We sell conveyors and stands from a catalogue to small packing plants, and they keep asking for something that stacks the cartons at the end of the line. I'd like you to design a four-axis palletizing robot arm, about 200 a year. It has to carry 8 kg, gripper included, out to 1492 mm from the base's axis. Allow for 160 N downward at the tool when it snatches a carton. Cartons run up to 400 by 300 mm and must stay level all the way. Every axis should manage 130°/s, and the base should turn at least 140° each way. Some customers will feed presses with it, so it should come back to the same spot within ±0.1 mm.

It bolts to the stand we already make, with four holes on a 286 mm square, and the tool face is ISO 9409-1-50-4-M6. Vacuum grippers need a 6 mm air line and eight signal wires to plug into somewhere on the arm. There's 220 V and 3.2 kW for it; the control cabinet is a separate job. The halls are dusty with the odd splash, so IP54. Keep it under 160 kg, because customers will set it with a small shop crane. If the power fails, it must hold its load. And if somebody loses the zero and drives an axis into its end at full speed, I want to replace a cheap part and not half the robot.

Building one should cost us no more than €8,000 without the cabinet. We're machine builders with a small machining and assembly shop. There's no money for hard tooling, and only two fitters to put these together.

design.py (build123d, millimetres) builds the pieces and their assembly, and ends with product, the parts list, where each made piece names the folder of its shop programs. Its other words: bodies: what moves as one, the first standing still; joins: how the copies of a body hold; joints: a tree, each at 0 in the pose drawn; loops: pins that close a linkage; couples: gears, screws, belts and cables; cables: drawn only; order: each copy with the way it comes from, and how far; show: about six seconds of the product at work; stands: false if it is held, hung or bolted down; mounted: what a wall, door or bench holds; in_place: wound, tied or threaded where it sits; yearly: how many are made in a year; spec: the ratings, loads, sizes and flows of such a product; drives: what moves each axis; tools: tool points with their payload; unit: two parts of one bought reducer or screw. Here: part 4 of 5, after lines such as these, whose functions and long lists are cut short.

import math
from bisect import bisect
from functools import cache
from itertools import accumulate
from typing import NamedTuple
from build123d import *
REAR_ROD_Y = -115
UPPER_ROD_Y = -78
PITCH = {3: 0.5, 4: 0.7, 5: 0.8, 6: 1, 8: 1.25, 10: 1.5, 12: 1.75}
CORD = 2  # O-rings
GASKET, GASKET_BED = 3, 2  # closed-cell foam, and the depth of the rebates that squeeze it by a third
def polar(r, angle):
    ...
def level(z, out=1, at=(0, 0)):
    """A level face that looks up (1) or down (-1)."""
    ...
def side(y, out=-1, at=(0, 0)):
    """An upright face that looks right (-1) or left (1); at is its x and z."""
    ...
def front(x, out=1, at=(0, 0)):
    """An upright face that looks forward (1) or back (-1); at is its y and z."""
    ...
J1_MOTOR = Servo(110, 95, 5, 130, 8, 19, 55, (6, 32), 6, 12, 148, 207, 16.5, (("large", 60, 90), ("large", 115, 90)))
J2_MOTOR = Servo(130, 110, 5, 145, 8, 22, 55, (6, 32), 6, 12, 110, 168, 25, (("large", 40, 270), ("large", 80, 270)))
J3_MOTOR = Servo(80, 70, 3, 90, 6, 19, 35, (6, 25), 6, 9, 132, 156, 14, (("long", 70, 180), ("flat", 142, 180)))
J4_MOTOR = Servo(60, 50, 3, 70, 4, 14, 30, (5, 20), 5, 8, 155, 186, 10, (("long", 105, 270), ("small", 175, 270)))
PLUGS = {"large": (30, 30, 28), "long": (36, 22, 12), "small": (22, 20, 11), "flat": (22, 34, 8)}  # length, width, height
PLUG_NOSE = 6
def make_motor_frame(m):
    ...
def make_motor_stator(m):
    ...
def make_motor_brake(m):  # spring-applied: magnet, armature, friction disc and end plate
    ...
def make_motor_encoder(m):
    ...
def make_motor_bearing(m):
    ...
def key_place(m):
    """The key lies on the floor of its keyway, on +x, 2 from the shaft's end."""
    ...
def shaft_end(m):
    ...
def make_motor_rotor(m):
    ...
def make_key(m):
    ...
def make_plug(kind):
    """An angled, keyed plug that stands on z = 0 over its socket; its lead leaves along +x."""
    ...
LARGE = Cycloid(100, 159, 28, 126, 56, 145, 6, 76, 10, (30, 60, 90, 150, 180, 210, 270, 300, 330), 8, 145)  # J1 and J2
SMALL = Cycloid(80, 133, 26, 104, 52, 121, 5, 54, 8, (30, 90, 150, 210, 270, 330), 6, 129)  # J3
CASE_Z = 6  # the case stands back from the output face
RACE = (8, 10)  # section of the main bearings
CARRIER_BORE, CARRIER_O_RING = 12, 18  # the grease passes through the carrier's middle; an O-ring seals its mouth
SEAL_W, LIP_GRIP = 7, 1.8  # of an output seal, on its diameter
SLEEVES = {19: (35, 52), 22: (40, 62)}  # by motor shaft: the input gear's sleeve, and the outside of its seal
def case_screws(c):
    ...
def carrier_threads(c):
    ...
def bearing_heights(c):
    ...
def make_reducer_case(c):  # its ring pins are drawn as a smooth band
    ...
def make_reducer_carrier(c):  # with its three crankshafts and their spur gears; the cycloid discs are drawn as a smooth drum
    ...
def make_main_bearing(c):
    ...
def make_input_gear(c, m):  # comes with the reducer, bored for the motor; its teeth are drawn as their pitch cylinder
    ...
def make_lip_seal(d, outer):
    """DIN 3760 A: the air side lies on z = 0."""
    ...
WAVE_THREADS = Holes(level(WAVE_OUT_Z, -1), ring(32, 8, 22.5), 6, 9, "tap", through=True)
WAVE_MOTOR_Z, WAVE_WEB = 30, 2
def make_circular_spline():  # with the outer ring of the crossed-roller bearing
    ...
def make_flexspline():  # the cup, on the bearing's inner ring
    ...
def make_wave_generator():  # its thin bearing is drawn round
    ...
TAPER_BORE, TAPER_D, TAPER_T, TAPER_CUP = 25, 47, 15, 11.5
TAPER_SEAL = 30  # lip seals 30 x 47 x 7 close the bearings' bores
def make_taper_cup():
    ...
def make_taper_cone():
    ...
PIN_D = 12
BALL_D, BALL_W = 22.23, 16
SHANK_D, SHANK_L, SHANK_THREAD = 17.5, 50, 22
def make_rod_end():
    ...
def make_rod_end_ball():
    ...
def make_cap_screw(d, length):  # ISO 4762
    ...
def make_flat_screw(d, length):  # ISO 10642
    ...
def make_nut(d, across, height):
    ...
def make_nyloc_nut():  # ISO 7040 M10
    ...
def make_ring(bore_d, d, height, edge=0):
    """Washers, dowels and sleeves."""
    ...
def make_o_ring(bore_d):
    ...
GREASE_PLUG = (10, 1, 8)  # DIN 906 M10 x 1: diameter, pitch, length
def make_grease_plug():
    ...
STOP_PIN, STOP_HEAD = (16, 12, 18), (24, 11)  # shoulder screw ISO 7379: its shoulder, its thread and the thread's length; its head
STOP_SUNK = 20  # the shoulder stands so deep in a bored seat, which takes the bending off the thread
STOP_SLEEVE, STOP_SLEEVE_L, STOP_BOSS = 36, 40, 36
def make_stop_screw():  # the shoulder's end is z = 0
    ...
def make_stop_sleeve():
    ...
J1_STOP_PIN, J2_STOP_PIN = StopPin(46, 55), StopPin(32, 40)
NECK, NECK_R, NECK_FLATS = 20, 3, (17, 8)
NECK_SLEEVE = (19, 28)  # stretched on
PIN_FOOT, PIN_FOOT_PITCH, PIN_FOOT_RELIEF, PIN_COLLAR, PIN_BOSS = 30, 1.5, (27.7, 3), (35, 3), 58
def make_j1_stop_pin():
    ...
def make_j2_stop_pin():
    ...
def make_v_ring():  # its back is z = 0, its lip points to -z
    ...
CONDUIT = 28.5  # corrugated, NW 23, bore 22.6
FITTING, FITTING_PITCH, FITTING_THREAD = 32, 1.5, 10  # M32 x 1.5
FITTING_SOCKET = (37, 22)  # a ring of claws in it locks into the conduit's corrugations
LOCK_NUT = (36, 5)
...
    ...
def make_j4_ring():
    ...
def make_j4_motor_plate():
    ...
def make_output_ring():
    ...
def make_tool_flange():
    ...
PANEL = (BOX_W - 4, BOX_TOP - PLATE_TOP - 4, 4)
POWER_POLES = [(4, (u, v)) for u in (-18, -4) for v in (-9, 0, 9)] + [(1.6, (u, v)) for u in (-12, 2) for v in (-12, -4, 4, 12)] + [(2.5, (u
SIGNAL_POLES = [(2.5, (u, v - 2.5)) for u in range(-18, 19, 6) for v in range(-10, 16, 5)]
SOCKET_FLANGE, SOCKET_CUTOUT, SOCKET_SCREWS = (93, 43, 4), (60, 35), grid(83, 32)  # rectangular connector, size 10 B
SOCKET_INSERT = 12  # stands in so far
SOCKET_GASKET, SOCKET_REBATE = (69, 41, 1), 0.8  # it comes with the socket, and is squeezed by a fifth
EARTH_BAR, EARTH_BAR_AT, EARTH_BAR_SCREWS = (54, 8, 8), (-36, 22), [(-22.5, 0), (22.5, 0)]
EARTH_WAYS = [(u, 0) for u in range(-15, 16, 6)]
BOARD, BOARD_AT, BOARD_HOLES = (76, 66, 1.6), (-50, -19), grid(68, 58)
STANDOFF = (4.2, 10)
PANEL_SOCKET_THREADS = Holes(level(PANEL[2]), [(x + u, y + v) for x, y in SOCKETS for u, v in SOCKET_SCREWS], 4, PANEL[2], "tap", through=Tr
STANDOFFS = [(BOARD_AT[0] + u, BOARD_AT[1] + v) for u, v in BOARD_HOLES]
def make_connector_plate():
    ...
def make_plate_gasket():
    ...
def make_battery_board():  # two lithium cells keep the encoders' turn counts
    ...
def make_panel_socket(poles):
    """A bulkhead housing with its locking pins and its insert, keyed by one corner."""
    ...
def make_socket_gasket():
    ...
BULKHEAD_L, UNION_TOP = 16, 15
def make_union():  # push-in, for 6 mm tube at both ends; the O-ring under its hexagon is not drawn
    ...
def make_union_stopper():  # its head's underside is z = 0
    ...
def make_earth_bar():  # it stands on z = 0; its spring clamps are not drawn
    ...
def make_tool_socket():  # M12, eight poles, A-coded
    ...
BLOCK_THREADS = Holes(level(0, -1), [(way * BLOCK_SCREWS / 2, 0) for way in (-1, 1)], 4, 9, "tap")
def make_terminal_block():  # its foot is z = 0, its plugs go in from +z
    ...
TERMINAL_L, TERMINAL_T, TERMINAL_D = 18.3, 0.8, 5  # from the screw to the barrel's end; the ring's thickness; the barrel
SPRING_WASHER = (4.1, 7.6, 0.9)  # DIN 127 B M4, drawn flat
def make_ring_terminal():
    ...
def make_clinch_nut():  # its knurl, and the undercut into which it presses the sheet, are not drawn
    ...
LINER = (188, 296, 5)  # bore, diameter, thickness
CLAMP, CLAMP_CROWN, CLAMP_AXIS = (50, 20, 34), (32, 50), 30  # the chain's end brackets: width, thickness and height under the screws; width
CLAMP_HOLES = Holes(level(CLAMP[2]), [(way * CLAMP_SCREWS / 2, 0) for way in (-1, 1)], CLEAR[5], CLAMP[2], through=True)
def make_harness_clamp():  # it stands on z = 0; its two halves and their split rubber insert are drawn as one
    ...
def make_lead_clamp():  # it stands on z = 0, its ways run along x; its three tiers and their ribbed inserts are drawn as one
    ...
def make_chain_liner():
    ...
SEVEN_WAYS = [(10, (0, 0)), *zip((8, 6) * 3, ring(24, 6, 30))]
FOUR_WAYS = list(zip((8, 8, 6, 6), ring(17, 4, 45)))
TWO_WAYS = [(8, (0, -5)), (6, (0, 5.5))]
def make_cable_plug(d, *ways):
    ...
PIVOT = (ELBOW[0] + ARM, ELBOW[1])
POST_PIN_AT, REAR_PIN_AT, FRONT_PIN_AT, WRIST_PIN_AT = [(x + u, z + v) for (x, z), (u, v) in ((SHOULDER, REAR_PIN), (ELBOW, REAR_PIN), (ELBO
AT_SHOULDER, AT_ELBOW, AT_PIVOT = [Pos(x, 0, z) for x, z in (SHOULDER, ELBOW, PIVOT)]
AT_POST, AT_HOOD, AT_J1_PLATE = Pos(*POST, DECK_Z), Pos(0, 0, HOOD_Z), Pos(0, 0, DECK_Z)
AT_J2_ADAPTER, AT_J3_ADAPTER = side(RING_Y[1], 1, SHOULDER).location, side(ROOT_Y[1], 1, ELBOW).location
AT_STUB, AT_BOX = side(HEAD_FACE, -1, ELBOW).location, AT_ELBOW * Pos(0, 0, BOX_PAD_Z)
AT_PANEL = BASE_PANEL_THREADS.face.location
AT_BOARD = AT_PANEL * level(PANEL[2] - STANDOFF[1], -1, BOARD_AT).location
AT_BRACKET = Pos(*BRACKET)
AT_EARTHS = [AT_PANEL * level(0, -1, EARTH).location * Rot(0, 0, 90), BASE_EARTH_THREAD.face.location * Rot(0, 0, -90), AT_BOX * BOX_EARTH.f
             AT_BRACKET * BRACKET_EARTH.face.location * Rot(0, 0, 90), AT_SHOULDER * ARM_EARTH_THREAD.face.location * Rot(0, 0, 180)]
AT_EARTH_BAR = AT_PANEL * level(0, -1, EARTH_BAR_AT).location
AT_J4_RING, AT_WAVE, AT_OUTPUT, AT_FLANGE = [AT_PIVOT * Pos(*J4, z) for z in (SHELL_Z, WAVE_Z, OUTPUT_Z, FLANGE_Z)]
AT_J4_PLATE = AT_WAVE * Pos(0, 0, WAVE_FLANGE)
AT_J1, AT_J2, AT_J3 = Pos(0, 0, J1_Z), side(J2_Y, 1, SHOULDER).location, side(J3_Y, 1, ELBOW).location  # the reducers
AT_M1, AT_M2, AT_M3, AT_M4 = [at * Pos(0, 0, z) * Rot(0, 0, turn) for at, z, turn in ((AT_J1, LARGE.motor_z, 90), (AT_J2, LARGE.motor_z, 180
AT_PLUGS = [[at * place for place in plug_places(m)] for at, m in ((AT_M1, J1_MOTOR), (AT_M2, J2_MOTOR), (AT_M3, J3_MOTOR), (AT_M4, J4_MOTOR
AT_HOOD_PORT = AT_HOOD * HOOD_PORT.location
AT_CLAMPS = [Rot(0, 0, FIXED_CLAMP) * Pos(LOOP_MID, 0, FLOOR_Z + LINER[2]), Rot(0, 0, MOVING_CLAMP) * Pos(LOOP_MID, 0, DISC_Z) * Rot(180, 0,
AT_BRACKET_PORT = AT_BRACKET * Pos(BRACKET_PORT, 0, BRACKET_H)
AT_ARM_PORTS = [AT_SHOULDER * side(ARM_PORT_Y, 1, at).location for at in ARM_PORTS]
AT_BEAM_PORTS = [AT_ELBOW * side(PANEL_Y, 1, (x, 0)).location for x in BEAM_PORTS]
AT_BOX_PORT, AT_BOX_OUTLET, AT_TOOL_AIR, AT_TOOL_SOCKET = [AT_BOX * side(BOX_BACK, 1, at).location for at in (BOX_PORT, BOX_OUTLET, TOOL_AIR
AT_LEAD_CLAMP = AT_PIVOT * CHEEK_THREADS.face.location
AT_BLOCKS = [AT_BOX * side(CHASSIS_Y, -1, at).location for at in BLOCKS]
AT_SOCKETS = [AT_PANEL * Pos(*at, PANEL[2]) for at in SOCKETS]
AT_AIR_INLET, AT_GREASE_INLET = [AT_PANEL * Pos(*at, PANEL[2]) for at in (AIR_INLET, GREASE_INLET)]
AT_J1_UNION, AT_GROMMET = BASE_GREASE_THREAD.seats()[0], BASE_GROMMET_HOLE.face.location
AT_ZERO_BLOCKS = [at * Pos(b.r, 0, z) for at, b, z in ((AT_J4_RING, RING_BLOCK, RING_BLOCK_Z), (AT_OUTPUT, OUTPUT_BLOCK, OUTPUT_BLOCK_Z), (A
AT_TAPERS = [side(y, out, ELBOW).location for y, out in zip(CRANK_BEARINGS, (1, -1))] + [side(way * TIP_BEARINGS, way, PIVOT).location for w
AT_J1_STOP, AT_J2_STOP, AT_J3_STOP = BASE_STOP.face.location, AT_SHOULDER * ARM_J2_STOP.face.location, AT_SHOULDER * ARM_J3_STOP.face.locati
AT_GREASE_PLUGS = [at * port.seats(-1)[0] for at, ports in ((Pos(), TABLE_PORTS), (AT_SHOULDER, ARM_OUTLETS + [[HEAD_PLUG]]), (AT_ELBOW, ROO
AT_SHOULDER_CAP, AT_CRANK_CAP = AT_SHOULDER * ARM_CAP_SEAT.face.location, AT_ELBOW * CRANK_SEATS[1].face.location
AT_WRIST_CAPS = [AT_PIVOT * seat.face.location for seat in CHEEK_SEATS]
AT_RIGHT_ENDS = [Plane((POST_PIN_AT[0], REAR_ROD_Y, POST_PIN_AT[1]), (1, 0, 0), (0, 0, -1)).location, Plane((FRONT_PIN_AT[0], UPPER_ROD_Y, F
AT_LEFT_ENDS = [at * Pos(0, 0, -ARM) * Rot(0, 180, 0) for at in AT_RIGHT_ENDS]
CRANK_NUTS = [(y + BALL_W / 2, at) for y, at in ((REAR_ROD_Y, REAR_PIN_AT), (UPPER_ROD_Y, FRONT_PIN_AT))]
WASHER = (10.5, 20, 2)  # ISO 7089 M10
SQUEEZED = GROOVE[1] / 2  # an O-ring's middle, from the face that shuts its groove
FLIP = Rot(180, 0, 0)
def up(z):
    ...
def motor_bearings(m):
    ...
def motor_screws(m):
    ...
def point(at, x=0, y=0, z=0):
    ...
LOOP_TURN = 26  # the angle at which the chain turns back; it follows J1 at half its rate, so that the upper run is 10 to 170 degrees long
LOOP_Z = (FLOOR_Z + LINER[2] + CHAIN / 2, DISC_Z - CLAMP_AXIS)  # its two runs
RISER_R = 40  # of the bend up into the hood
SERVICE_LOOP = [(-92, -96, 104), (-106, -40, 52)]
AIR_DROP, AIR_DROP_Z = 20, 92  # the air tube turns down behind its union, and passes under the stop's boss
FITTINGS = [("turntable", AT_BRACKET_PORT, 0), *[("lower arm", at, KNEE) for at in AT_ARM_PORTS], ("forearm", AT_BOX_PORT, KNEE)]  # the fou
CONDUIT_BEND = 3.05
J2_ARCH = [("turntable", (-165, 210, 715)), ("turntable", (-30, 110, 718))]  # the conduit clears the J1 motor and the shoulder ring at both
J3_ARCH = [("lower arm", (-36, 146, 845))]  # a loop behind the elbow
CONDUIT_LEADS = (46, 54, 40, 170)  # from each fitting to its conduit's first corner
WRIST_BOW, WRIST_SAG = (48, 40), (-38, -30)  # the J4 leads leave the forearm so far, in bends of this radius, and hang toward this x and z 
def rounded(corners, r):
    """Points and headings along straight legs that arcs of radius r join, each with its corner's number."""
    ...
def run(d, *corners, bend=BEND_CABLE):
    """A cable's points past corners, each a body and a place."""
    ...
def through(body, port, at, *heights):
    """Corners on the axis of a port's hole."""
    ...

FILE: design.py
def into(body, plug, m, k, lead):
    """The last two corners of a motor's cable."""
    length, _, height = PLUGS[m.plugs[k][0]]
    return [(body, point(plug[k], length / 2 + PLUG_NOSE + x, 0, height / 2)) for x in (lead, 0)]


def round_j1(corners, bend, u, v):
    """Points past corners (body, angle, height) on the loop's cylinder, u outward of them and v to the side."""
    unit, points = math.radians(LOOP_MID), []
    for k, at, way in rounded([Vector(a * unit, z) for _, a, z in corners], bend):
        r = u + (HOOD_MID if at.Y > DISC_Z else LOOP_MID)
        angle = (at.X + v * way.Y) / unit
        points.append([corners[k][0], Vector(*polar(r, angle), at.Y - v * way.X), Vector(*polar(way.X * r / LOOP_MID, angle + 90), way.Y).normalized()])
    return points


def chain(u=0, v=0):
    """From the clamp on the floor, back in a rolling U, to the clamp under the turntable."""
    (low, high), start, ends = LOOP_Z, FLOOR_Z + LINER[2] + CLAMP_AXIS, math.degrees(CLAMP[1] / 2 / LOOP_MID)
    bend = (high - low) / 2 - 0.5
    tip = LOOP_TURN - math.degrees(bend / LOOP_MID)
    lower = [("base", FIXED_CLAMP - ends, start), ("base", FIXED_CLAMP - 15, start)] + [("base", a, low) for a in (*range(FIXED_CLAMP - 45, LOOP_TURN + 10, -25), tip)]
    upper = [("turntable", a, high) for a in (tip, *range(LOOP_TURN + 30, MOVING_CLAMP - 15, 30), MOVING_CLAMP - ends)]
    return round_j1(lower + upper, bend, u, v)


def j1_loop(hole, source):
    """From the connector plate through the chain, and up to the hood's plug."""
    d, (u, v) = SEVEN_WAYS[hole]
    clamp = [("base", point(AT_CLAMPS[0], u, y, CLAMP_AXIS + v)) for y in (40, CLAMP[1] / 2)]
    slack = [("base", at) for at in (*source, *[Vector(at) + Vector(-u, 0, v) for at in SERVICE_LOOP])]
    riser = [("turntable", MOVING_CLAMP + 8, LOOP_Z[1]), ("turntable", HOOD_PORT_ANGLE, LOOP_Z[1]), ("turntable", HOOD_PORT_ANGLE, HOOD_Z + HOOD_H)]
    return run(d, *slack, *clamp) + chain(u, v) + round_j1(riser, RISER_R, u, v)[:-1]


def from_base(hole, source, lead, *corners):
    """A cable that leaves the hood straight for lead, and goes on past corners."""
    d, at = SEVEN_WAYS[hole]
    return d, j1_loop(hole, source) + run(d, *through("turntable", AT_HOOD_PORT, at, 0, lead), *corners)


def pin(socket, k):
    """The first corners of a lead from one of the two sockets."""
    return [point(AT_SOCKETS[socket], 12 * k - 8, 0, -SOCKET_INSERT - z) for z in (0, 32)]


def air_inlet():
    start, corner = [point(AT_AIR_INLET, z=-BULKHEAD_L - z) for z in (0, AIR_DROP)]
    return [start, corner, Vector(corner.X, corner.Y, AIR_DROP_Z)]


def to_block(block, k):
    """The last two corners of a lead to a terminal block; the trunks, 0, lie deepest in the box."""
    return [("forearm", point(AT_BLOCKS[block], 12 * (k - 1), -BLOCK[2] / 2 - z, BLOCK[1] - (12 if k else 5))) for z in (14, 0)]


def back(points):
    return [[body, at, -way] for body, at, way in points[::-1]]


def beyond(fitting, *leads):
    """Corners on the axis of a fitting's socket."""
    body, at, knee = fitting
    return through(body, at * socket_floor(knee).location, (0, 0), *leads)


def in_fitting(fitting):
    """From the end of its thread to the floor of its socket."""
    body, at, knee = fitting
    places = [at * up(-FITTING_THREAD)] + [at * socket_floor(a).location for a in sorted({0, knee / 2, knee})]
    return [[body, place.position, Plane(place).z_dir] for place in places]


def conduits():
    """The middle lines of the conduits over J2 and J3. Each stands in a loop that the far end of its joint's range draws out: J2 at 85 asks 605 of 660, J3 at 55 asks 565 of 640."""
    bracket, low, high, box = FITTINGS
    over_j2 = beyond(bracket, 2, CONDUIT_LEADS[0]) + J2_ARCH + beyond(low, CONDUIT_LEADS[1], 2)
    over_j3 = beyond(high, 2, CONDUIT_LEADS[2]) + J3_ARCH + beyond(box, CONDUIT_LEADS[3], 2)
    over_j2, over_j3 = [run(CONDUIT, *corners, bend=CONDUIT_BEND) for corners in (over_j2, over_j3)]
    change = [body for body, _, _ in over_j3].index("forearm")
    return over_j2, over_j3[:change - 1] + over_j3[change + 1:]  # the loop's crown bends freely


@cache
def bundle():
    """The three trunk leads' sections, untwisted: over J2, up inside the lower arm, and over J3 into the elbow box."""
    (bracket, low, high, box), (over_j2, over_j3) = map(in_fitting, FITTINGS), conduits()
    inside = run(CONDUIT, *through("lower arm", AT_ARM_PORTS[0], (0, 0), -FITTING_THREAD, -50), *through("lower arm", AT_ARM_PORTS[1], (0, 0), -50, -FITTING_THREAD), bend=1.39)
    legs, across, last = [], Vector(1, 0, 0), bracket[0][2]
    for leg in (bracket + over_j2[1:-1] + back(low), inside[1:-1], high + over_j3[1:-1] + back(box)):
        legs.append([])
        for body, at, way in leg:
            across, last = across - (last + way) * across.dot(way) / (1 + last.dot(way)), way
            legs[-1].append((body, Plane(at, across, way)))
    return legs


def insert_places():
    return [at for leg in bundle()[::2] for at in (leg[0][1].location, leg[-1][1].location * up(-FITTING_THREAD))]


def trunk(k, hole, source, *ends):
    """From the base to the bracket, with the bundle, and on past corners in the elbow box."""
    (d, at), sections = THREE_WAYS[k], sum(bundle(), [])
    _, start = from_base(hole, source, 34, *through("turntable", sections[0][1].location, at, -45, 0))
    middle = [[body, point(plane.location, *at), plane.z_dir] for body, plane in sections[1:-1]]
    return d, start + middle + run(d, *through("forearm", sections[-1][1].location, at, 0, 38), *ends)


def from_box(hole, block, k, *corners):
    d, at = FOUR_WAYS[hole]
    return d, run(d, *to_block(block, k)[::-1], *through("forearm", AT_BOX_OUTLET, at, -36, 0, 3.5 * d + 2), *corners)


def to_wrist(k, hole):
    """Inside the forearm, in an easy bow over the pivot to the clamp on the left cheek, and from there, at rest, to the J4 motor."""
    at, (_, way) = TWO_WAYS[k][1], LEAD_WAYS[k]
    d, first = from_box(hole, k, 2, ("forearm", point(AT_ELBOW, 38 + 10 * k, 58 + 8 * k, 56 + 6 * k)), *through("forearm", AT_BEAM_PORTS[0], at, 32 + 6 * k, 0, -36), *through("forearm", AT_BEAM_PORTS[2], at, -36, 0))
    clamp = [("wrist", point(AT_LEAD_CLAMP, x, *way)) for x in (-LEAD_CLAMP[0] / 2, LEAD_CLAMP[0] / 2, 48 + 14 * k)]
    bow = run(d, *through("forearm", AT_BEAM_PORTS[2], at, 0, WRIST_BOW[0]), ("forearm", point(AT_PIVOT, WRIST_SAG[0], clamp[0][1].Y, WRIST_SAG[1] - way[0] / 2)), clamp[0], bend=WRIST_BOW[1] / d)
    return d, first + bow[1:-1] + run(d, *clamp, *into("wrist", AT_PLUGS[3], J4_MOTOR, k, 48))


def earth_wire(body, at, *corners):
    """From the barrel of a ring terminal."""
    return 3, run(3, *[(body, point(at, TERMINAL_L + x, 0, TERMINAL_D / 2)) for x in (0, 12)], *corners)


def to_bar(k):
    """The last two corners of a wire to the earth bar."""
    return through("base", AT_EARTH_BAR, EARTH_WAYS[k], EARTH_BAR[2] + 18, 2)


def right_of(way):
    return (Vector(0, -1, 0) + way * way.Y).normalized()


def tie_places():
    """On the two fittings of the conduit over J2."""
    sockets = [Plane(at * socket_floor(knee).location).offset(TIE_Z) for _, at, knee in FITTINGS[:2]]
    return [Plane(socket.origin, right_of(socket.z_dir), socket.z_dir).location for socket in sockets]


def arm_earth():
    """From the trunk bracket to the lower arm: tied to both fittings, and between them taped along the conduit."""
    taped = [[body, at + right_of(way) * (CONDUIT / 2 + 2), way] for body, at, way in conduits()[0][2:-2]]
    low, high = [through(body, at, ((FITTING_SOCKET[0] + TIE_WIRE) / 2, 0), -lead, 4) for (body, _, _), at, lead in zip(FITTINGS, tie_places(), (11, 22))]
    _, foot = earth_wire("turntable", AT_EARTHS[3], ("turntable", point(AT_EARTHS[3], TERMINAL_L + 22, 28, 3)), *low)
    _, head = earth_wire("lower arm", AT_EARTHS[4], *high)
    return TIE_WIRE, foot + taped + back(head)


def cable(way, finish="black rubber"):
    d, points = way
    return {"d": d, "finish": finish, "through": [[body, [round(c, 2) for c in at], [round(c, 4) for c in heading]] for body, at, heading in points]}


if __name__ == "__main__":
    assembly = Compound(children=[
        Pos() * make_base(),  # Base-1
        Pos() * make_turntable(),  # Turntable-1
        AT_HOOD * make_cable_hood(),  # Cable hood-1
        AT_BRACKET * make_trunk_bracket(),  # Trunk bracket-1
        AT_POST * make_anchor_post(),  # Anchor post-1
        AT_SHOULDER * make_lower_arm(),  # Lower arm-1
        AT_SHOULDER_CAP * make_shoulder_cap(),  # Shoulder cap-1
        AT_ELBOW * make_forearm(),  # Forearm-1
        AT_ELBOW * make_bell_crank(),  # Bell crank-1
        AT_PIVOT * make_wrist_housing(),  # Wrist housing-1

        AT_J1_PLATE * make_j1_motor_plate(),  # J1 motor plate-1
        AT_J2_ADAPTER * make_j2_motor_adapter(),  # J2 motor adapter-1
        AT_J3_ADAPTER * make_j3_motor_adapter(),  # J3 motor adapter-1
        AT_J4_PLATE * make_j4_motor_plate(),  # J4 motor plate-1
        AT_J4_RING * make_j4_ring(),  # J4 ring-1
        AT_OUTPUT * make_output_ring(),  # Output ring-1
        AT_FLANGE * make_tool_flange(),  # Tool flange-1
        AT_ZERO_BLOCKS[0] * make_ring_block(),  # Ring zero block-1
        AT_ZERO_BLOCKS[1] * make_output_block(),  # Output zero block-1
        AT_ZERO_BLOCKS[2] * make_flange_block(),  # Flange zero block-1

        AT_M1 * make_motor_frame(J1_MOTOR),  # J1 motor frame-1
        AT_M1 * make_motor_stator(J1_MOTOR),  # J1 motor stator-1
        AT_M1 * make_motor_rotor(J1_MOTOR),  # J1 motor rotor-1
        AT_M1 * make_motor_brake(J1_MOTOR),  # J1 motor brake-1
        AT_M1 * make_motor_encoder(J1_MOTOR),  # J1 motor encoder-1
        *[AT_M1 * at * make_motor_bearing(J1_MOTOR) for at in motor_bearings(J1_MOTOR)],  # J1 motor bearing
        AT_PLUGS[0][0] * make_plug(J1_MOTOR.plugs[0][0]),  # J1 power plug-1
        AT_PLUGS[0][1] * make_plug(J1_MOTOR.plugs[1][0]),  # J1 encoder plug-1
        AT_M1 * key_place(J1_MOTOR).location * make_key(J1_MOTOR),  # J1 key-1

        AT_M2 * make_motor_frame(J2_MOTOR),  # J2 motor frame-1
        AT_M2 * make_motor_stator(J2_MOTOR),  # J2 motor stator-1
        AT_M2 * make_motor_rotor(J2_MOTOR),  # J2 motor rotor-1
        AT_M2 * make_motor_brake(J2_MOTOR),  # J2 motor brake-1
        AT_M2 * make_motor_encoder(J2_MOTOR),  # J2 motor encoder-1
        *[AT_M2 * at * make_motor_bearing(J2_MOTOR) for at in motor_bearings(J2_MOTOR)],  # J2 motor bearing
        AT_PLUGS[1][0] * make_plug(J2_MOTOR.plugs[0][0]),  # J2 power plug-1
        AT_PLUGS[1][1] * make_plug(J2_MOTOR.plugs[1][0]),  # J2 encoder plug-1
        AT_M2 * key_place(J2_MOTOR).location * make_key(J2_MOTOR),  # J2 key-1

        AT_M3 * make_motor_frame(J3_MOTOR),  # J3 motor frame-1
        AT_M3 * make_motor_stator(J3_MOTOR),  # J3 motor stator-1
        AT_M3 * make_motor_rotor(J3_MOTOR),  # J3 motor rotor-1
        AT_M3 * make_motor_brake(J3_MOTOR),  # J3 motor brake-1
        AT_M3 * make_motor_encoder(J3_MOTOR),  # J3 motor encoder-1
        *[AT_M3 * at * make_motor_bearing(J3_MOTOR) for at in motor_bearings(J3_MOTOR)],  # J3 motor bearing
        AT_PLUGS[2][0] * make_plug(J3_MOTOR.plugs[0][0]),  # J3 power plug-1
        AT_PLUGS[2][1] * make_plug(J3_MOTOR.plugs[1][0]),  # J3 encoder plug-1
        AT_M3 * key_place(J3_MOTOR).location * make_key(J3_MOTOR),  # J3 key-1

        AT_M4 * make_motor_frame(J4_MOTOR),  # J4 motor frame-1
        AT_M4 * make_motor_stator(J4_MOTOR),  # J4 motor stator-1
        AT_M4 * make_motor_rotor(J4_MOTOR),  # J4 motor rotor-1
        AT_M4 * make_motor_brake(J4_MOTOR),  # J4 motor brake-1
        AT_M4 * make_motor_encoder(J4_MOTOR),  # J4 motor encoder-1
        *[AT_M4 * at * make_motor_bearing(J4_MOTOR) for at in motor_bearings(J4_MOTOR)],  # J4 motor bearing
        AT_PLUGS[3][0] * make_plug(J4_MOTOR.plugs[0][0]),  # J4 power plug-1
        AT_PLUGS[3][1] * make_plug(J4_MOTOR.plugs[1][0]),  # J4 encoder plug-1
        AT_M4 * key_place(J4_MOTOR).location * make_key(J4_MOTOR),  # J4 key-1

        *[at * make_reducer_case(LARGE) for at in (AT_J1, AT_J2)],  # Large reducer case
        *[at * make_reducer_carrier(LARGE) for at in (AT_J1, AT_J2)],  # Large reducer carrier
        *[at * up(z) * make_main_bearing(LARGE) for at in (AT_J1, AT_J2) for z in bearing_heights(LARGE)],  # Large main bearing
        *[at * up(CASE_Z + 0.5) * make_lip_seal(LARGE.spigot - LIP_GRIP, LARGE.spigot + 2 * RACE[0]) for at in (AT_J1, AT_J2)],  # Large output seal
        AT_M1 * up(-LARGE.motor_z) * make_input_gear(LARGE, J1_MOTOR),  # J1 input gear-1
        AT_M2 * up(-LARGE.motor_z) * make_input_gear(LARGE, J2_MOTOR),  # J2 input gear-1
        AT_J3 * make_reducer_case(SMALL),  # Small reducer case-1
        AT_J3 * make_reducer_carrier(SMALL),  # Small reducer carrier-1
        *[AT_J3 * up(z) * make_main_bearing(SMALL) for z in bearing_heights(SMALL)],  # Small main bearing
        AT_J3 * up(CASE_Z + 0.5) * make_lip_seal(SMALL.spigot - LIP_GRIP, SMALL.spigot + 2 * RACE[0]),  # Small output seal-1
        AT_M3 * up(-SMALL.motor_z) * make_input_gear(SMALL, J3_MOTOR),  # J3 input gear-1
        AT_WAVE * make_circular_spline(),  # Circular spline-1
        AT_WAVE * make_flexspline(),  # Flexspline-1

        AT_M4 * up(-WAVE_MOTOR_Z) * make_wave_generator(),  # Wave generator-1

        *[at * up(z + SEAL_W) * FLIP * make_lip_seal(*SLEEVES[19]) for at, z in ((AT_J1_PLATE, MOTOR_PLATE_SEAL_Z), (AT_J3_ADAPTER, J3_ADAPTER_SEAL_Z))],  # Input seal 35
        AT_J2_ADAPTER * up(J2_ADAPTER_SEAL_Z + SEAL_W) * FLIP * make_lip_seal(*SLEEVES[22]),  # Input seal 40-1
        *[at * up(LARGE.seat - SQUEEZED) * make_o_ring(LARGE.pilot + CORD) for at in (AT_J1, AT_J2)],  # Large case O-ring
        *[at * make_o_ring(SMALL.pilot + CORD) for at in (AT_J3 * up(SMALL.seat - SQUEEZED), AT_J3_ADAPTER * up(SQUEEZED))],  # Small case O-ring
        AT_J1_PLATE * up(SQUEEZED) * make_o_ring(MOTOR_PLATE_O_RING),  # J1 plate O-ring-1
        AT_J2_ADAPTER * up(SQUEEZED) * make_o_ring(J2_ADAPTER_O_RING),  # J2 adapter O-ring-1
        AT_J4_PLATE * up(SQUEEZED) * make_o_ring(J4_PLATE_O_RING),  # J4 plate O-ring-1
        *[at * up(SQUEEZED) * make_o_ring(CARRIER_O_RING) for at in (AT_J1, AT_J2, AT_J3)],  # Carrier O-ring
        *[at * make_grease_plug() for at in AT_GREASE_PLUGS],  # Grease plug
        *[at * make_union() for at in (AT_J1_UNION, AT_GREASE_INLET)],  # Grease union
        AT_GREASE_INLET * up(UNION_TOP) * make_union_stopper(),  # Union stopper-1
        AT_GROMMET * make_cable_plug(GROMMET, (6, (0, 0))),  # Tube grommet-1
        AT_J1_STOP * make_j1_stop_pin(),  # J1 stop pin-1
        AT_J1_STOP * up(NECK_R) * make_ring(*NECK_SLEEVE, J1_STOP_PIN.sleeve),  # J1 stop sleeve-1
        AT_J2_STOP * make_j2_stop_pin(),  # J2 stop pin-1
        AT_J2_STOP * up(NECK_R) * make_ring(*NECK_SLEEVE, J2_STOP_PIN.sleeve),  # J2 stop sleeve-1
        AT_J3_STOP * up(-STOP_SUNK) * make_stop_screw(),  # Stop screw-1
        AT_J3_STOP * make_stop_sleeve(),  # Stop sleeve-1
        AT_ELBOW * HORN_SHOULDER.location * make_ring(*HORN_BUFFER),  # Crank buffer-1
        up(V_GROOVE[2]) * make_v_ring(),  # V-ring-1
        AT_HOOD * up(-(GASKET + GASKET_BED) / 2) * make_hood_gasket(),  # Hood gasket-1

        AT_STUB * make_stub_axle(),  # Stub axle-1
        AT_STUB * up(STUB_END) * make_ring(*SHIM),  # Shim-1
        AT_STUB * up(STUB_END + SHIM[2]) * make_end_plate(),  # End plate-1
        AT_CRANK_CAP * make_crank_cap(),  # Crank cap-1
        side(-CHEEK_FLOOR, -1, PIVOT).location * make_wrist_shaft(),  # Wrist shaft-1
        AT_TAPERS[3] * up(TAPER_T + SLEEVE_L) * make_cap_screw(10, 25),  # Wrist shaft screw-1
        side(0, 1, PIVOT).location * make_cone_spacer(),  # Cone spacer-1
        AT_TAPERS[2] * up(TAPER_T) * make_wrist_spacer(),  # Wrist spacer-1
        AT_TAPERS[3] * up(TAPER_T) * make_wrist_sleeve(),  # Wrist sleeve-1
        *[at * make_wrist_cap() for at in AT_WRIST_CAPS],  # Wrist cap
        AT_SHOULDER_CAP * up(CAP_RING_Z) * make_o_ring(cap_ring(SHOULDER_CAP[2])),  # Shoulder cap O-ring-1
        AT_CRANK_CAP * up(CAP_RING_Z) * make_o_ring(cap_ring(CRANK_CAP[2])),  # Crank cap O-ring-1
        *[at * up(CAP_RING_Z) * make_o_ring(cap_ring(WRIST_CAP[2])) for at in AT_WRIST_CAPS],  # Wrist cap O-ring
        *[at * make_taper_cup() for at in AT_TAPERS],  # Bearing cup
        *[at * make_taper_cone() for at in AT_TAPERS],  # Bearing cone
        *[AT_ELBOW * seat.face.location * FLIP * make_lip_seal(TAPER_SEAL, TAPER_D) for seat in (CRANK_SEATS[0], *TIP_SEATS)],  # Bearing seal

        *[at * up(-ROD_TUBE - STUD_AT - STUD_COLLAR) * make_rod_tube() for at in AT_RIGHT_ENDS],  # Rod tube
        *[at * up(-STUD_AT) * make_rod_stud() for at in AT_RIGHT_ENDS],  # Right-hand stud
        *[at * up(-STUD_AT) * make_rod_stud() for at in AT_LEFT_ENDS],  # Left-hand stud
        *[at * up(-SHANK_L - JAM_NUT[1]) * make_nut(PIN_D, *JAM_NUT) for at in AT_RIGHT_ENDS],  # Right-hand jam nut
        *[at * up(-SHANK_L - JAM_NUT[1]) * make_nut(PIN_D, *JAM_NUT) for at in AT_LEFT_ENDS],  # Left-hand jam nut
        *[at * make_rod_end() for at in AT_RIGHT_ENDS],  # Right-hand rod end
        *[at * make_rod_end() for at in AT_LEFT_ENDS],  # Left-hand rod end
        *[at * make_rod_end_ball() for at in AT_RIGHT_ENDS],  # Right-hand ball
        *[at * make_rod_end_ball() for at in AT_LEFT_ENDS],  # Left-hand ball
        side(REAR_ROD_Y - BALL_W / 2, -1, POST_PIN_AT).location * Rot(0, 0, POST_PIN.turn) * make_post_pin(),  # Post pin-1
        side(POST[1] - POST_NEAR, 1, POST_PIN_AT).location * make_round_nut(),  # Round nut-1
        side(CRANK_REAR[1], -1, REAR_PIN_AT).location * Rot(0, 0, REAR_CRANK_PIN.turn) * make_rear_crank_pin(),  # Rear crank pin-1
        side(CRANK_FRONT[1], -1, FRONT_PIN_AT).location * Rot(0, 0, FRONT_CRANK_PIN.turn) * make_front_crank_pin(),  # Front crank pin-1
        side(UPPER_ROD_Y - BALL_W / 2, -1, WRIST_PIN_AT).location * Rot(0, 0, WRIST_PIN.turn) * make_wrist_pin(),  # Wrist pin-1
        *[side(y + out * BALL_W / 2, out, at).location * make_pin_spacer() for y, out, at in ((REAR_ROD_Y, 1, POST_PIN_AT), (REAR_ROD_Y, -1, REAR_PIN_AT), (UPPER_ROD_Y, -1, FRONT_PIN_AT), (UPPER_ROD_Y, 1, WRIST_PIN_AT))],  # Pin spacer
        *[side(y, 1, at).location * make_ring(*WASHER) for y, at in CRANK_NUTS],  # Pin washer
        *[side(y + WASHER[2], 1, at).location * make_nyloc_nut() for y, at in CRANK_NUTS],  # Pin nut

        AT_BOX * make_box_chassis(),  # Box chassis-1
        AT_BOX * make_box_cover(),  # Box cover-1
        AT_BOX * make_box_frame(),  # Box frame-1
        AT_BOX * side(FRAME_Y + (GASKET + GASKET_BED) / 2).location * make_box_gasket(),  # Box gasket-1
        *[AT_BOX * side(FRAME_Y - SHEET, -1, at).location * make_clinch_nut() for at in COVER_SCREWS],  # Clinch nut
        *[at * make_terminal_block() for at in AT_BLOCKS],  # Terminal block
        AT_TOOL_SOCKET * make_tool_socket(),  # Tool socket-1
        *[at * make_union() for at in (AT_AIR_INLET, AT_TOOL_AIR)],  # Air union
        *[at * up(-t) * FLIP * make_nut(BULKHEAD, *JAM_NUT) for at, t in ((AT_AIR_INLET, PANEL[2]), (AT_TOOL_AIR, CHASSIS_T), (AT_TOOL_SOCKET, CHASSIS_T), (AT_GREASE_INLET, PANEL[2]))],  # Bulkhead nut
        AT_PANEL * make_connector_plate(),  # Connector plate-1
        AT_PANEL * up(-(GASKET + GASKET_BED) / 2) * make_plate_gasket(),  # Plate gasket-1
        AT_SOCKETS[0] * make_panel_socket(POWER_POLES),  # Power socket-1
        AT_SOCKETS[1] * make_panel_socket(SIGNAL_POLES),  # Signal socket-1
        *[at * up((SOCKET_REBATE - SOCKET_GASKET[2]) / 2) * make_socket_gasket() for at in AT_SOCKETS],  # Socket gasket
        AT_EARTH_BAR * make_earth_bar(),  # Earth bar-1
        *[at * make_ring_terminal() for at in AT_EARTHS],  # Earth terminal
        *[at * up(TERMINAL_T) * make_ring(*SPRING_WASHER) for at in AT_EARTHS],  # Earth washer
        *[AT_PANEL * level(PANEL[2], -1, at).location * make_ring(3, *STANDOFF) for at in STANDOFFS],  # Standoff
        AT_BOARD * make_battery_board(),  # Battery board-1
        AT_HOOD_PORT * make_cable_plug(PORT_D, *SEVEN_WAYS),  # Seven-way plug-1
        AT_BOX_OUTLET * make_cable_plug(BOX_OUTLET_D, *FOUR_WAYS),  # Four-way plug-1
        *[at * make_harness_clamp() for at in AT_CLAMPS],  # Harness clamp
        up(FLOOR_Z) * make_chain_liner(),  # Chain liner-1
        AT_BRACKET_PORT * make_conduit_fitting(0),  # Conduit fitting-1
        *[at * make_conduit_fitting(knee) for _, at, knee in FITTINGS[1:]],  # Conduit elbow
        *[at * up(-t) * FLIP * make_nut(FITTING, *LOCK_NUT) for at, t in ((AT_BRACKET_PORT, BRACKET_T), (AT_BOX_PORT, CHASSIS_T))],  # Conduit nut
        *[at * make_lead_insert() for at in insert_places()],  # Lead insert
        *[at * make_cable_tie() for at in tie_places()],  # Cable tie
        AT_LEAD_CLAMP * make_lead_clamp(),  # Lead clamp-1
        *[at * make_cable_plug(BEAM_PORT_D, *TWO_WAYS) for at in AT_BEAM_PORTS[::2]],  # Two-way plug
        AT_BEAM_PORTS[1] * make_cable_plug(BEAM_PORT_D),  # Blind plug-1

        *[at * Pos(*LARGE.dowel_hole[0], -10.5) * make_ring(0, LARGE.dowel, 20, 0.6) for at in (AT_J1, AT_J2)],  # Large dowel
        *[at * up(-8.5) * make_ring(0, 6, 16, 0.5) for at in (AT_J3 * Pos(*SMALL.dowel_hole[0]), *TABLE_POST_DOWELS.seats())],  # Small dowel
        *[at * make_cap_screw(10, 35) for at in BASE_CARRIER_HOLES.seats()],  # J1 carrier screw
        *[AT_SHOULDER * at * make_cap_screw(10, 35) for at in ARM_J2_HOLES.seats()],  # J2 carrier screw
        *[AT_STUB * at * make_cap_screw(8, 55) for at in STUB_HOLES.seats()],  # J3 carrier screw
        *[AT_J1 * at * make_cap_screw(6, 25) for at in case_screws(LARGE).seats()],  # J1 case screw
        *[AT_J2 * at * make_cap_screw(6, 25) for at in case_screws(LARGE).seats()],  # J2 case screw
        *[AT_J3 * at * make_cap_screw(5, 25) for at in case_screws(SMALL).seats()],  # J3 case screw
        *[AT_J4_PLATE * at * make_cap_screw(5, 40) for at in J4_PLATE_HOLES.seats()],  # J4 case screw
        *[AT_M1 * at * make_cap_screw(8, 25) for at in motor_screws(J1_MOTOR)],  # J1 motor screw
        *[AT_M2 * at * make_cap_screw(8, 90) for at in motor_screws(J2_MOTOR)],  # J2 motor screw
        *[AT_M3 * at * make_cap_screw(6, 20) for at in motor_screws(J3_MOTOR)],  # J3 motor screw
        *[AT_M4 * at * make_cap_screw(4, 16) for at in motor_screws(J4_MOTOR)],  # J4 motor screw
        AT_J1 * up(LARGE.gears - 1) * FLIP * make_cap_screw(6, 45),  # J1 gear screw-1
        AT_J2 * up(LARGE.gears - 1) * FLIP * make_cap_screw(6, 45),  # J2 gear screw-1
        AT_J3 * up(SMALL.gears - 1) * FLIP * make_cap_screw(6, 50),  # J3 gear screw-1
        AT_WAVE * up(-WAVE_WEB) * FLIP * make_cap_screw(5, 12),  # J4 gear screw-1
        *[AT_J1_PLATE * at * make_cap_screw(6, 25) for at in MOTOR_PLATE_HOLES.seats()],  # J1 plate screw
        *[AT_J3_ADAPTER * at * make_cap_screw(5, 20) for at in J3_ADAPTER_HOLES.seats()],  # J3 adapter screw
        *[AT_J4_RING * at * make_cap_screw(4, 20) for at in J4_RING_HOLES.seats()],  # J4 ring screw
        *[AT_OUTPUT * at * make_cap_screw(6, 16) for at in OUTPUT_HOLES.seats()],  # Output screw
        *[AT_FLANGE * at * make_cap_screw(6, 25) for at in FLANGE_HOLES.seats()],  # Flange screw
        *[at * front(BLOCK_T).location * make_flat_screw(3, 10) for at in AT_ZERO_BLOCKS],  # Zero block screw
        AT_STUB * up(STUB_END + SHIM[2] + END_PLATE[1]) * make_flat_screw(6, 20),  # End plate screw-1
        *[AT_POST * at * make_flat_screw(6, 25) for at in POST_HOLES.seats()],  # Post screw
        *[AT_HOOD * at * make_cap_screw(5, 16) for at in HOOD_HOLES.seats()],  # Hood screw
        *[AT_BOX * Pos(*at, CHASSIS_T) * make_cap_screw(5, 10) for at in BOX_SCREWS],  # Chassis screw
        *[AT_BOX * side(BOX_BACK, 1, at).location * make_cap_screw(4, 10) for at in BLOCK_HOLES],  # Block screw
        *[AT_BOX * side(BOX_BACK, 1, at).location * make_cap_screw(4, 10) for at in COVER_SCREWS],  # Cover screw
        *[AT_PIVOT * at * make_cap_screw(5, 40) for at in CHEEK_THREADS.seats(LEAD_CLAMP[2])],  # Lead clamp screw
        *[AT_PANEL * Pos(*at, PANEL[2]) * make_cap_screw(5, 12) for at in PANEL_SCREWS],  # Panel screw
        *[AT_PANEL * at * make_cap_screw(4, 8) for at in PANEL_SOCKET_THREADS.seats(SOCKET_FLANGE[2])],  # Socket screw
        *[AT_CLAMPS[0] * at * make_cap_screw(5, 45) for at in CLAMP_HOLES.seats()],  # Clamp screw
        *[AT_CLAMPS[1] * at * make_cap_screw(5, 45) for at in CLAMP_HOLES.seats()],  # Upper clamp screw
        *[at * make_cap_screw(6, 12) for at in TABLE_BRACKET_THREADS.seats(BRACKET_T)],  # Bracket screw
        *[AT_EARTH_BAR * Pos(*at, EARTH_BAR[2]) * make_cap_screw(4, 12) for at in EARTH_BAR_SCREWS],  # Earth bar screw
        *[at * up(TERMINAL_T + SPRING_WASHER[2]) * make_cap_screw(4, 6) for at in AT_EARTHS],  # Earth screw
        *[AT_BOARD * Pos(*at, BOARD[2]) * make_cap_screw(3, 6) for at in BOARD_HOLES],  # Board screw
    ])


# ---------------------------------------------------------------- The product
UP, DOWN, LEFT, RIGHT, AHEAD, BACK = [0, 0, 1], [0, 0, -1], [0, 1, 0], [0, -1, 0], [1, 0, 0], [-1, 0, 0]
RED, BLACK, GREY = "#b01015 paint", "#242424 paint", "#55505a paint"
IRON, DUCTILE, CAST_ALUMINIUM, ALUMINIUM, ALLOY_STEEL, MILD_STEEL, SHEET_STEEL = "cast iron", "ductile iron", "aluminium A356", "aluminium 6061-T6", "alloy steel 42CrMo4", "mild steel S235", "steel DC01"
PIN_STEEL = "structural steel S355"
EARTH_WIRE = "#b5c400 plastic"
LARGE_REDUCER = "two-stage cycloidal reducer 121:1, 412 Nm rated, 1030 Nm peak, with main bearings and input gear"
SMALL_REDUCER = "two-stage cycloidal reducer 81:1, 167 Nm rated, 500 Nm peak, with main bearings and input gear"
WAVE_REDUCER = "strain wave reducer size 20, 80:1, 34 Nm rated, 74 Nm peak, with crossed-roller output bearing"
TAPER_BEARING = "taper roller bearing 32005, 25 x 47 x 15"
MOTOR_SHARES = {"frame": ("aluminium", 0.25), "stator": ("electrical steel and copper", 0.37), "rotor": ("steel and magnets", 0.2), "brake": ("steel", 0.13), "encoder": ("plastic", 0.01), "bearing": ("bearing steel", 0.01)}
SCREWS = {  # size and count; class 12.9, and set with thread locker, as the wrist pin is, wherever no spring washer or lock nut holds them; it also seals the threads that go through a wall
    "J1 carrier": ("M10x35", 9), "J2 carrier": ("M10x35", 9), "J3 carrier": ("M8x55", 6), "J1 case": ("M6x25", 16), "J2 case": ("M6x25", 16), "J3 case": ("M5x25", 16), "J4 case": ("M5x40", 8),
    "J1 motor": ("M8x25", 4), "J2 motor": ("M8x90", 4), "J3 motor": ("M6x20", 4), "J4 motor": ("M4x16", 4), "J1 gear": ("M6x45", 1), "J2 gear": ("M6x45", 1), "J3 gear": ("M6x50", 1), "J4 gear": ("M5x12", 1),
    "J1 plate": ("M6x25", 4), "J3 adapter": ("M5x20", 8), "J4 ring": ("M4x20", 8), "Output": ("M6x16", 8), "Flange": ("M6x25", 6), "Hood": ("M5x16", 4), "Clamp": ("M5x45", 2), "Upper clamp": ("M5x45", 2),
    "Chassis": ("M5x10", 4), "Block": ("M4x10", 4), "Cover": ("M4x10", 4), "Lead clamp": ("M5x40", 2), "Panel": ("M5x12", 8), "Socket": ("M4x8", 8), "Earth": ("M4x6", 5), "Earth bar": ("M4x12", 2), "Board": ("M3x6", 4), "Bracket": ("M6x12", 2), "Wrist shaft": ("M10x25", 1)}


def copies(name, *numbers):
    return [f"{name}-{k}" for k in numbers]


def one(*names):
    return [f"{name}-1" for name in names]


def screws(*kinds):
    return [copy for kind in kinds for copy in copies(f"{kind} screw", *range(1, SCREWS[kind][1] + 1))]


def tapped(*patterns):
    return [{"male": False, "d": h.d, "pitch": h.lead, "from": list(point(h.face.location, u, v)), "to": list(point(h.face.location, u, v, -h.depth))} for h in patterns for u, v in h.at]


def thread(male, d, pitch, z0, z1, **more):
    return [{"male": male, "d": d, "pitch": pitch, "from": [0, 0, z0], "to": [0, 0, z1], **more}]


def made(name, material, finish, **more):
    return {name: {"folder": name.lower().replace(" ", "_").replace("-", "_"), "material": material, "finish": finish, **more}}


def bought(name, what, material, finish, grams, **more):
    return {name: {"bought": what, "material": material, "finish": finish, "grams": grams, **more}}


def servo(n, m, what, grams):
    """A motor's pieces, with its plugs and its key."""
    pieces = bought(f"J{n} key", f"parallel key DIN6885 A {m.key[0]} x {m.key[0]} x {m.key[1]}, steel C45", "steel C45", "steel", round(m.key[0] ** 2 * m.key[1] * 0.0075, 1))
    for part, (material, share) in MOTOR_SHARES.items():
        pieces |= bought(f"J{n} motor {part}", what, material, {"frame": BLACK, "stator": "copper", "encoder": "green plastic"}.get(part, "steel"), round(share * grams))
    pieces[f"J{n} motor rotor"]["threads"] = tapped(shaft_end(m))
    for kind in ("power", "encoder"):
        pieces |= bought(f"J{n} {kind} plug", what, "PA6-GF30", "#242424 plastic", round(0.01 * grams))
    return pieces

def cycloid(size, c, what, grams):
    return (bought(f"{size} reducer case", what, "bearing steel", RED, round(0.36 * grams)) | bought(f"{size} reducer carrier", what, "bearing steel", "steel", round(0.56 * grams), threads=tapped(carrier_threads(c)))
            | bought(f"{size} main bearing", what, "bearing steel", "ground steel", round(0.035 * grams)) | bought(f"{size} output seal", what, "rubber NBR", "black rubber", round(0.005 * grams)))


def rod_end(hand):
    name, what = f"{hand.capitalize()}-hand", f"female rod end M12, {hand}-hand, bore 12, 19 kN"
    return (bought(f"{name} rod end", what, "zinc steel", "zinc steel", 81, threads=thread(False, PIN_D, PITCH[PIN_D], -SHANK_L, SHANK_THREAD - SHANK_L, hand=hand)) | bought(f"{name} ball", what, "bearing steel", "chrome", 26)
            | bought(f"{name} jam nut", f"thin hexagon nut DIN 439 M12, {hand}-hand", "zinc steel", "zinc steel", 8, threads=thread(False, PIN_D, PITCH[PIN_D], 0, JAM_NUT[1], hand=hand))
            | made(f"{name} stud", MILD_STEEL, BLACK, threads=thread(True, PIN_D, PITCH[PIN_D], STUD_RELIEF[1], STUD_THREAD, hand=hand)))


def bush(name, sizes, grams):
    return bought(name, "polyurethane bush {} x {} x {}, 95 Shore A".format(*sizes), "TPU", "#b01015 plastic", grams)


def bending_stop(joint, p, grams):
    return made(f"{joint} stop pin", PIN_STEEL, RED, threads=thread(True, PIN_FOOT, PIN_FOOT_PITCH, -PIN_COLLAR[1] - PIN_FOOT_RELIEF[1], -p.sunk)) | bush(f"{joint} stop sleeve", (*NECK_SLEEVE, p.sleeve), grams)


def conduit_fitting(name, shape, grams):
    return bought(name, f"locking conduit fitting for NW 23, {shape}, M32x1.5, with claw ring and seal, IP66", "PA6", "black plastic", grams, threads=thread(True, FITTING, FITTING_PITCH, 0, -FITTING_THREAD))


def lip_seal(name, d, outer, grams):
    return bought(name, f"rotary shaft seal {d} x {outer} x {SEAL_W}, type A, nbr", "rubber NBR", "black rubber", grams)


def pin_thread(p):
    return thread(True, PIN_THREAD, PITCH[PIN_THREAD], -p.shank - PIN_RELIEF[1], -p.shank - p.thread)


def stator(n):
    return one(*[f"J{n} motor {part}" for part in ("frame", "stator", "brake", "encoder")], f"J{n} power plug", f"J{n} encoder plug") + copies(f"J{n} motor bearing", 1, 2)


def rotor(n):
    return one(f"J{n} motor rotor", f"J{n} key", f"J{n} input gear" if n < 4 else "Wave generator", f"J{n} gear screw")


def reducer_case(size, k):
    return [f"{size} reducer case-{k}", f"{size} output seal-{k}"] + copies(f"{size} main bearing", 2 * k - 1, 2 * k)


def rod(k):
    return [f"{hand}-hand {part}-{k}" for hand in ("Right", "Left") for part in ("stud", "jam nut", "rod end")] + [f"Rod tube-{k}"]


def earth(k):
    return [f"Earth {part}-{k}" for part in ("terminal", "washer", "screw")]


def hinge(name, on, moves, at, axis, **more):
    return {"name": name, "type": "hinge", "on": on, "moves": moves, "at": list(point(at)), "axis": axis, **more}


def put(what, way=None, travel=60):
    return {"put": [what] if isinstance(what, str) else what} | ({"from": [round(c, 4) for c in way], "travel": travel} if way else {})


def along(at, way=1):
    """The way that a place's z axis points."""
    return list((point(at, z=1) - point(at)) * way)


def group(name, way, travel, *steps):
    return [{"group": name, "steps": list(steps)}, put("@" + name, way, travel)]


def fit_motor(n, at):
    """The gear goes onto the shaft; the motor goes in, and is screwed down."""
    unit, key, gear, screw = rotor(n)
    return [*group(f"J{n} motor", along(at), 150, put(stator(n) + [unit]), put(key, list(point(at, 1) - point(at)), 30), put(gear, along(at, -1), 80), put(screw, along(at, -1), 80)), put(screws(f"J{n} motor"), along(at), 220)]


def fit_plugs(*numbers):
    return [put(f"Grease plug-{k}", along(AT_GREASE_PLUGS[k - 1]), 40) for k in numbers]


def fit_cap(name, k, way):
    return group(f"{name} cap {k}", way, 60, put(f"{name} cap-{k}"), put(f"{name} cap O-ring-{k}", [-c for c in way], 20))


def fit_elbow(k):
    return group(f"conduit elbow {k}", LEFT, 30, put(f"Conduit elbow-{k}"), put(f"Lead insert-{k + 1}", RIGHT, 20))


def fit_rod(k, way):
    """way: toward its left-hand end."""
    steps = [put(f"Rod tube-{k}")]
    for hand, out in (("Right", [-c for c in way]), ("Left", way)):
        steps += [put(f"{hand}-hand stud-{k}", out), put(f"{hand}-hand jam nut-{k}", out), put([f"{hand}-hand rod end-{k}", f"{hand}-hand ball-{k}"], out)]
    return steps


product = {
    "name": "Four-axis palletizing robot arm, 8 kg",
    "yearly": 200,
    "pieces": {
        **made("Base", IRON, RED, threads=tapped(BASE_STOP)), **made("Turntable", DUCTILE, RED), **made("Lower arm", DUCTILE, RED, threads=tapped(ARM_J2_STOP, ARM_PORT_THREADS)), **made("Anchor post", DUCTILE, GREY, threads=tapped(POST_THREAD)),
        **made("Cable hood", CAST_ALUMINIUM, RED), **made("J2 motor adapter", CAST_ALUMINIUM, RED), **made("Forearm", CAST_ALUMINIUM, RED), **made("Bell crank", DUCTILE, RED),
        **made("Wrist housing", CAST_ALUMINIUM, RED, threads=tapped(LUG_THREAD)),
        **made("J1 motor plate", ALUMINIUM, RED), **made("J3 motor adapter", ALUMINIUM, RED), **made("J4 motor plate", ALUMINIUM, "aluminium"),
        **made("J4 ring", ALUMINIUM, RED), **made("Output ring", ALUMINIUM, RED), **made("Tool flange", ALLOY_STEEL, RED),
        **made("Ring zero block", ALUMINIUM, RED), **made("Output zero block", ALUMINIUM, RED), **made("Flange zero block", ALUMINIUM, RED),
        **made("Shoulder cap", ALUMINIUM, RED), **made("Crank cap", ALUMINIUM, RED), **made("Wrist cap", ALUMINIUM, RED),
        **made("Stub axle", ALLOY_STEEL, "blackened steel"), **made("End plate", ALLOY_STEEL, "blackened steel"), **made("Wrist shaft", ALLOY_STEEL, "blackened steel", threads=tapped(SHAFT_THREAD)), **made("Wrist spacer", ALLOY_STEEL, "blackened steel"),
        **made("Wrist sleeve", ALLOY_STEEL, "blackened steel"), **made("Cone spacer", ALLOY_STEEL, "blackened steel"),
        **made("Post pin", ALLOY_STEEL, RED, threads=pin_thread(POST_PIN)), **made("Wrist pin", ALLOY_STEEL, RED, threads=pin_thread(WRIST_PIN)), **made("Round nut", ALLOY_STEEL, RED, threads=tapped(ROUND_NUT_THREAD)),
        **made("Rear crank pin", ALLOY_STEEL, "zinc steel", threads=pin_thread(REAR_CRANK_PIN)), **made("Front crank pin", ALLOY_STEEL, "zinc steel", threads=pin_thread(FRONT_CRANK_PIN)),
        **made("Pin spacer", ALLOY_STEEL, "zinc steel"),
        **made("Rod tube", MILD_STEEL, BLACK), **rod_end("right"), **rod_end("left"),
        **made("Box chassis", MILD_STEEL, BLACK), **made("Box cover", SHEET_STEEL, BLACK), **made("Connector plate", MILD_STEEL, RED, threads=tapped(PANEL_SOCKET_THREADS)),
        **made("Plate gasket", "foam", "black rubber"), **made("Battery board", "FR4", "green plastic"), **made("Hood gasket", "foam", "black rubber"),
        **made("Trunk bracket", MILD_STEEL, "zinc steel"), **made("Chain liner", "acetal (POM)", "white plastic"), **made("Box frame", SHEET_STEEL, BLACK), **made("Box gasket", "foam", "black rubber"),
        **bending_stop("J1", J1_STOP_PIN, 22), **bending_stop("J2", J2_STOP_PIN, 16),

        **servo(1, J1_MOTOR, "AC servo motor 110 frame, 220 V 1.2 kW, 4 Nm, 3000 rpm rated, 4000 at most, with 24 V brake of 8 Nm and absolute encoder", 6500),
        **servo(2, J2_MOTOR, "AC servo motor 130 frame, 220 V 1.5 kW, 5 Nm, 3000 rpm rated, 4000 at most, with 24 V brake of 8 Nm and absolute encoder", 8000),
        **servo(3, J3_MOTOR, "AC servo motor 80 frame, 220 V 750 W, 2.4 Nm, 3000 rpm rated, 5000 at most, with 24 V brake of 3.2 Nm and absolute encoder", 3300),
        **servo(4, J4_MOTOR, "AC servo motor 60 frame, 220 V 400 W, 1.27 Nm, 3000 rpm rated, 5000 at most, with 24 V brake of 1.3 Nm and absolute encoder", 1900),
        **cycloid("Large", LARGE, LARGE_REDUCER, 6300), **cycloid("Small", SMALL, SMALL_REDUCER, 3800),
        **bought("J1 input gear", LARGE_REDUCER, "case-hardened steel", "steel", 330), **bought("J2 input gear", LARGE_REDUCER, "case-hardened steel", "steel", 410), **bought("J3 input gear", SMALL_REDUCER, "case-hardened steel", "steel", 290),
        **bought("Circular spline", WAVE_REDUCER, "bearing steel", "steel", 580), **bought("Flexspline", WAVE_REDUCER, "bearing steel", "steel", 230, threads=tapped(WAVE_THREADS)), **bought("Wave generator", WAVE_REDUCER, "bearing steel", "steel", 120),
        **bought("Bearing cup", TAPER_BEARING, "bearing steel 100Cr6", "ground steel", 36), **bought("Bearing cone", TAPER_BEARING, "bearing steel 100Cr6", "ground steel", 74),
        **lip_seal("Input seal 35", *SLEEVES[19], 18), **lip_seal("Input seal 40", *SLEEVES[22], 25), **lip_seal("Bearing seal", TAPER_SEAL, TAPER_D, 16),
        **{f"{name} O-ring": {"bought": f"ORING {d}x{CORD}"} for name, d in (("Large case", LARGE.pilot + CORD), ("Small case", SMALL.pilot + CORD), ("J1 plate", MOTOR_PLATE_O_RING), ("J2 adapter", J2_ADAPTER_O_RING), ("J4 plate", J4_PLATE_O_RING), ("Carrier", CARRIER_O_RING))},
        **{f"{name} cap O-ring": {"bought": f"ORING {cap_ring(cap[2]):g}x{CORD}"} for name, cap in (("Shoulder", SHOULDER_CAP), ("Crank", CRANK_CAP), ("Wrist", WRIST_CAP))},
        **bought("V-ring", "V-ring seal VL-300, nbr", "rubber NBR", "black rubber", 45), **bought("Shim", "shim ring 15 x 21 x 0.5, steel, DIN 988", "steel", "steel", 0.7),
        **bought("Grease plug", "taper screw plug DIN906 M10x1, steel, hexagon socket 5", "steel", "zinc steel", 3.9, threads=thread(True, *GREASE_PLUG[:2], 0, -GREASE_PLUG[2])),
        **bought("Stop screw", "shoulder screw 16 x 60, M12, ISO 7379, 12.9", "steel", RED, 146, threads=thread(True, STOP_PIN[1], PITCH[STOP_PIN[1]], 0, -STOP_PIN[2])),
        **bush("Stop sleeve", (STOP_PIN[0], STOP_SLEEVE, STOP_SLEEVE_L), 39), **bush("Crank buffer", HORN_BUFFER, 6),
        **conduit_fitting("Conduit fitting", "straight", 21), **conduit_fitting("Conduit elbow", "swivel elbow of 45 degrees", 33),
        **bought("Conduit nut", "gland lock nut M32x1.5, 36 across flats", "brass", "nickel", 13, threads=thread(False, FITTING, FITTING_PITCH, 0, LOCK_NUT[1])),
        **bought("Lead insert", "split rubber strain-relief insert for an M32 fitting, 3 holes", "rubber NBR", "black rubber", 4),
        **bought("Cable tie", "cable tie 4.8 x 200", "PA6", "black plastic", 1),
        **bought("Lead clamp", "stacking cable clamp with strain relief, for one lead of 8 and three of 6, two M5 fixings", "PA6", "black plastic", 32),
        **bought("Clinch nut", "blind self-clinching nut M4, stainless, for sheet from 1.4", "stainless steel 303", "steel", 1.8, threads=thread(False, 4, PITCH[4], -CLINCH[3], CLINCH[4] - CLINCH[3])),
        **bought("Power socket", "modular rectangular panel connector size 10 B, 500 V: 6 poles 40 A, 8 poles 16 A, 8 poles 10 A and earth, crimp contacts, IP65", "aluminium A380", "grey paint", 170),
        **bought("Signal socket", "rectangular panel connector size 10 B, 42 poles and earth, 250 V 10 A, IP65", "aluminium A380", "grey paint", 160),
        **bought("Socket gasket", "flat gasket for a size 10 B panel connector, nbr, 1 thick", "rubber NBR", "black rubber", 0.9),
        **bought("Terminal block", "potted plug-in terminal block, 250 V 16 A, sealed and keyed plugs, IP67, with screw foot", "PA6", "grey plastic", 60, threads=tapped(BLOCK_THREADS)),
        **bought("Tool socket", "M12 panel socket, 8 poles, A-coded, 30 V 2 A", "brass", "nickel", 18, threads=thread(True, BULKHEAD, 1, 0, -BULKHEAD_L)),
        **bought("Air union", "push-in bulkhead union for 6 mm tube, M12x1, with O-ring, 10 bar", "brass", "nickel", 22, threads=thread(True, BULKHEAD, 1, 0, -BULKHEAD_L)),
        **bought("Grease union", "push-in bulkhead union for 6 mm tube, M12x1, with O-ring, for grease, 10 bar", "brass", "nickel", 22, threads=thread(True, BULKHEAD, 1, 0, -BULKHEAD_L)),
        **bought("Union stopper", "push-in stopper 6", "acetal (POM)", "black plastic", 1),
        **bought("Harness clamp", "split end bracket with strain relief for seven leads, sold as a pair with its circular energy chain 40 x 40, R70, 660 long", "PA6", "black plastic", 35),
        **bought("Earth bar", "earth bar, six spring clamps to 4 mm2, two M4 fixings", "brass", "brass", 24),
        **bought("Earth terminal", "crimp ring terminal M4 for a 2.5 mm2 earth wire", "copper", "tin", 0.8), **bought("Earth washer", "spring lock washer M4, DIN 127 B, 4.1 x 7.6 x 0.9", "spring steel", "zinc steel", 0.2),
        **{name: {"bought": f"split rubber cable plug, barbed, {what}", "material": "rubber NBR", "finish": "black rubber", "grams": grams}
           for name, what, grams in (("Seven-way plug", "40, 7 holes", 19), ("Four-way plug", "32, 4 holes", 14), ("Two-way plug", "26, 2 holes", 9), ("Blind plug", "26, blind", 11), ("Tube grommet", "12, 1 hole", 2))},
        **{f"{kind} screw": {"bought": f"ISO4762 {size}", "finish": RED if kind in ("J3 case", "J4 ring", "Hood") else "blackened steel"} for kind, (size, _) in SCREWS.items()},
        "Zero block screw": {"bought": "ISO10642 M3x10", "finish": RED}, "Post screw": {"bought": "ISO10642 M6x25", "finish": GREY},
        **{name: {"bought": size} for name, size in (("End plate screw", "ISO10642 M6x20"), ("Large dowel", "ISO2338 8x20"), ("Small dowel", "ISO2338 6x16"), ("Pin washer", "ISO7089 M10"),
                                                     ("Pin nut", "ISO7040 M10"), ("Bulkhead nut", "ISO4035 M12x1"), ("Standoff", "STANDOFF M3x10"))},
    },
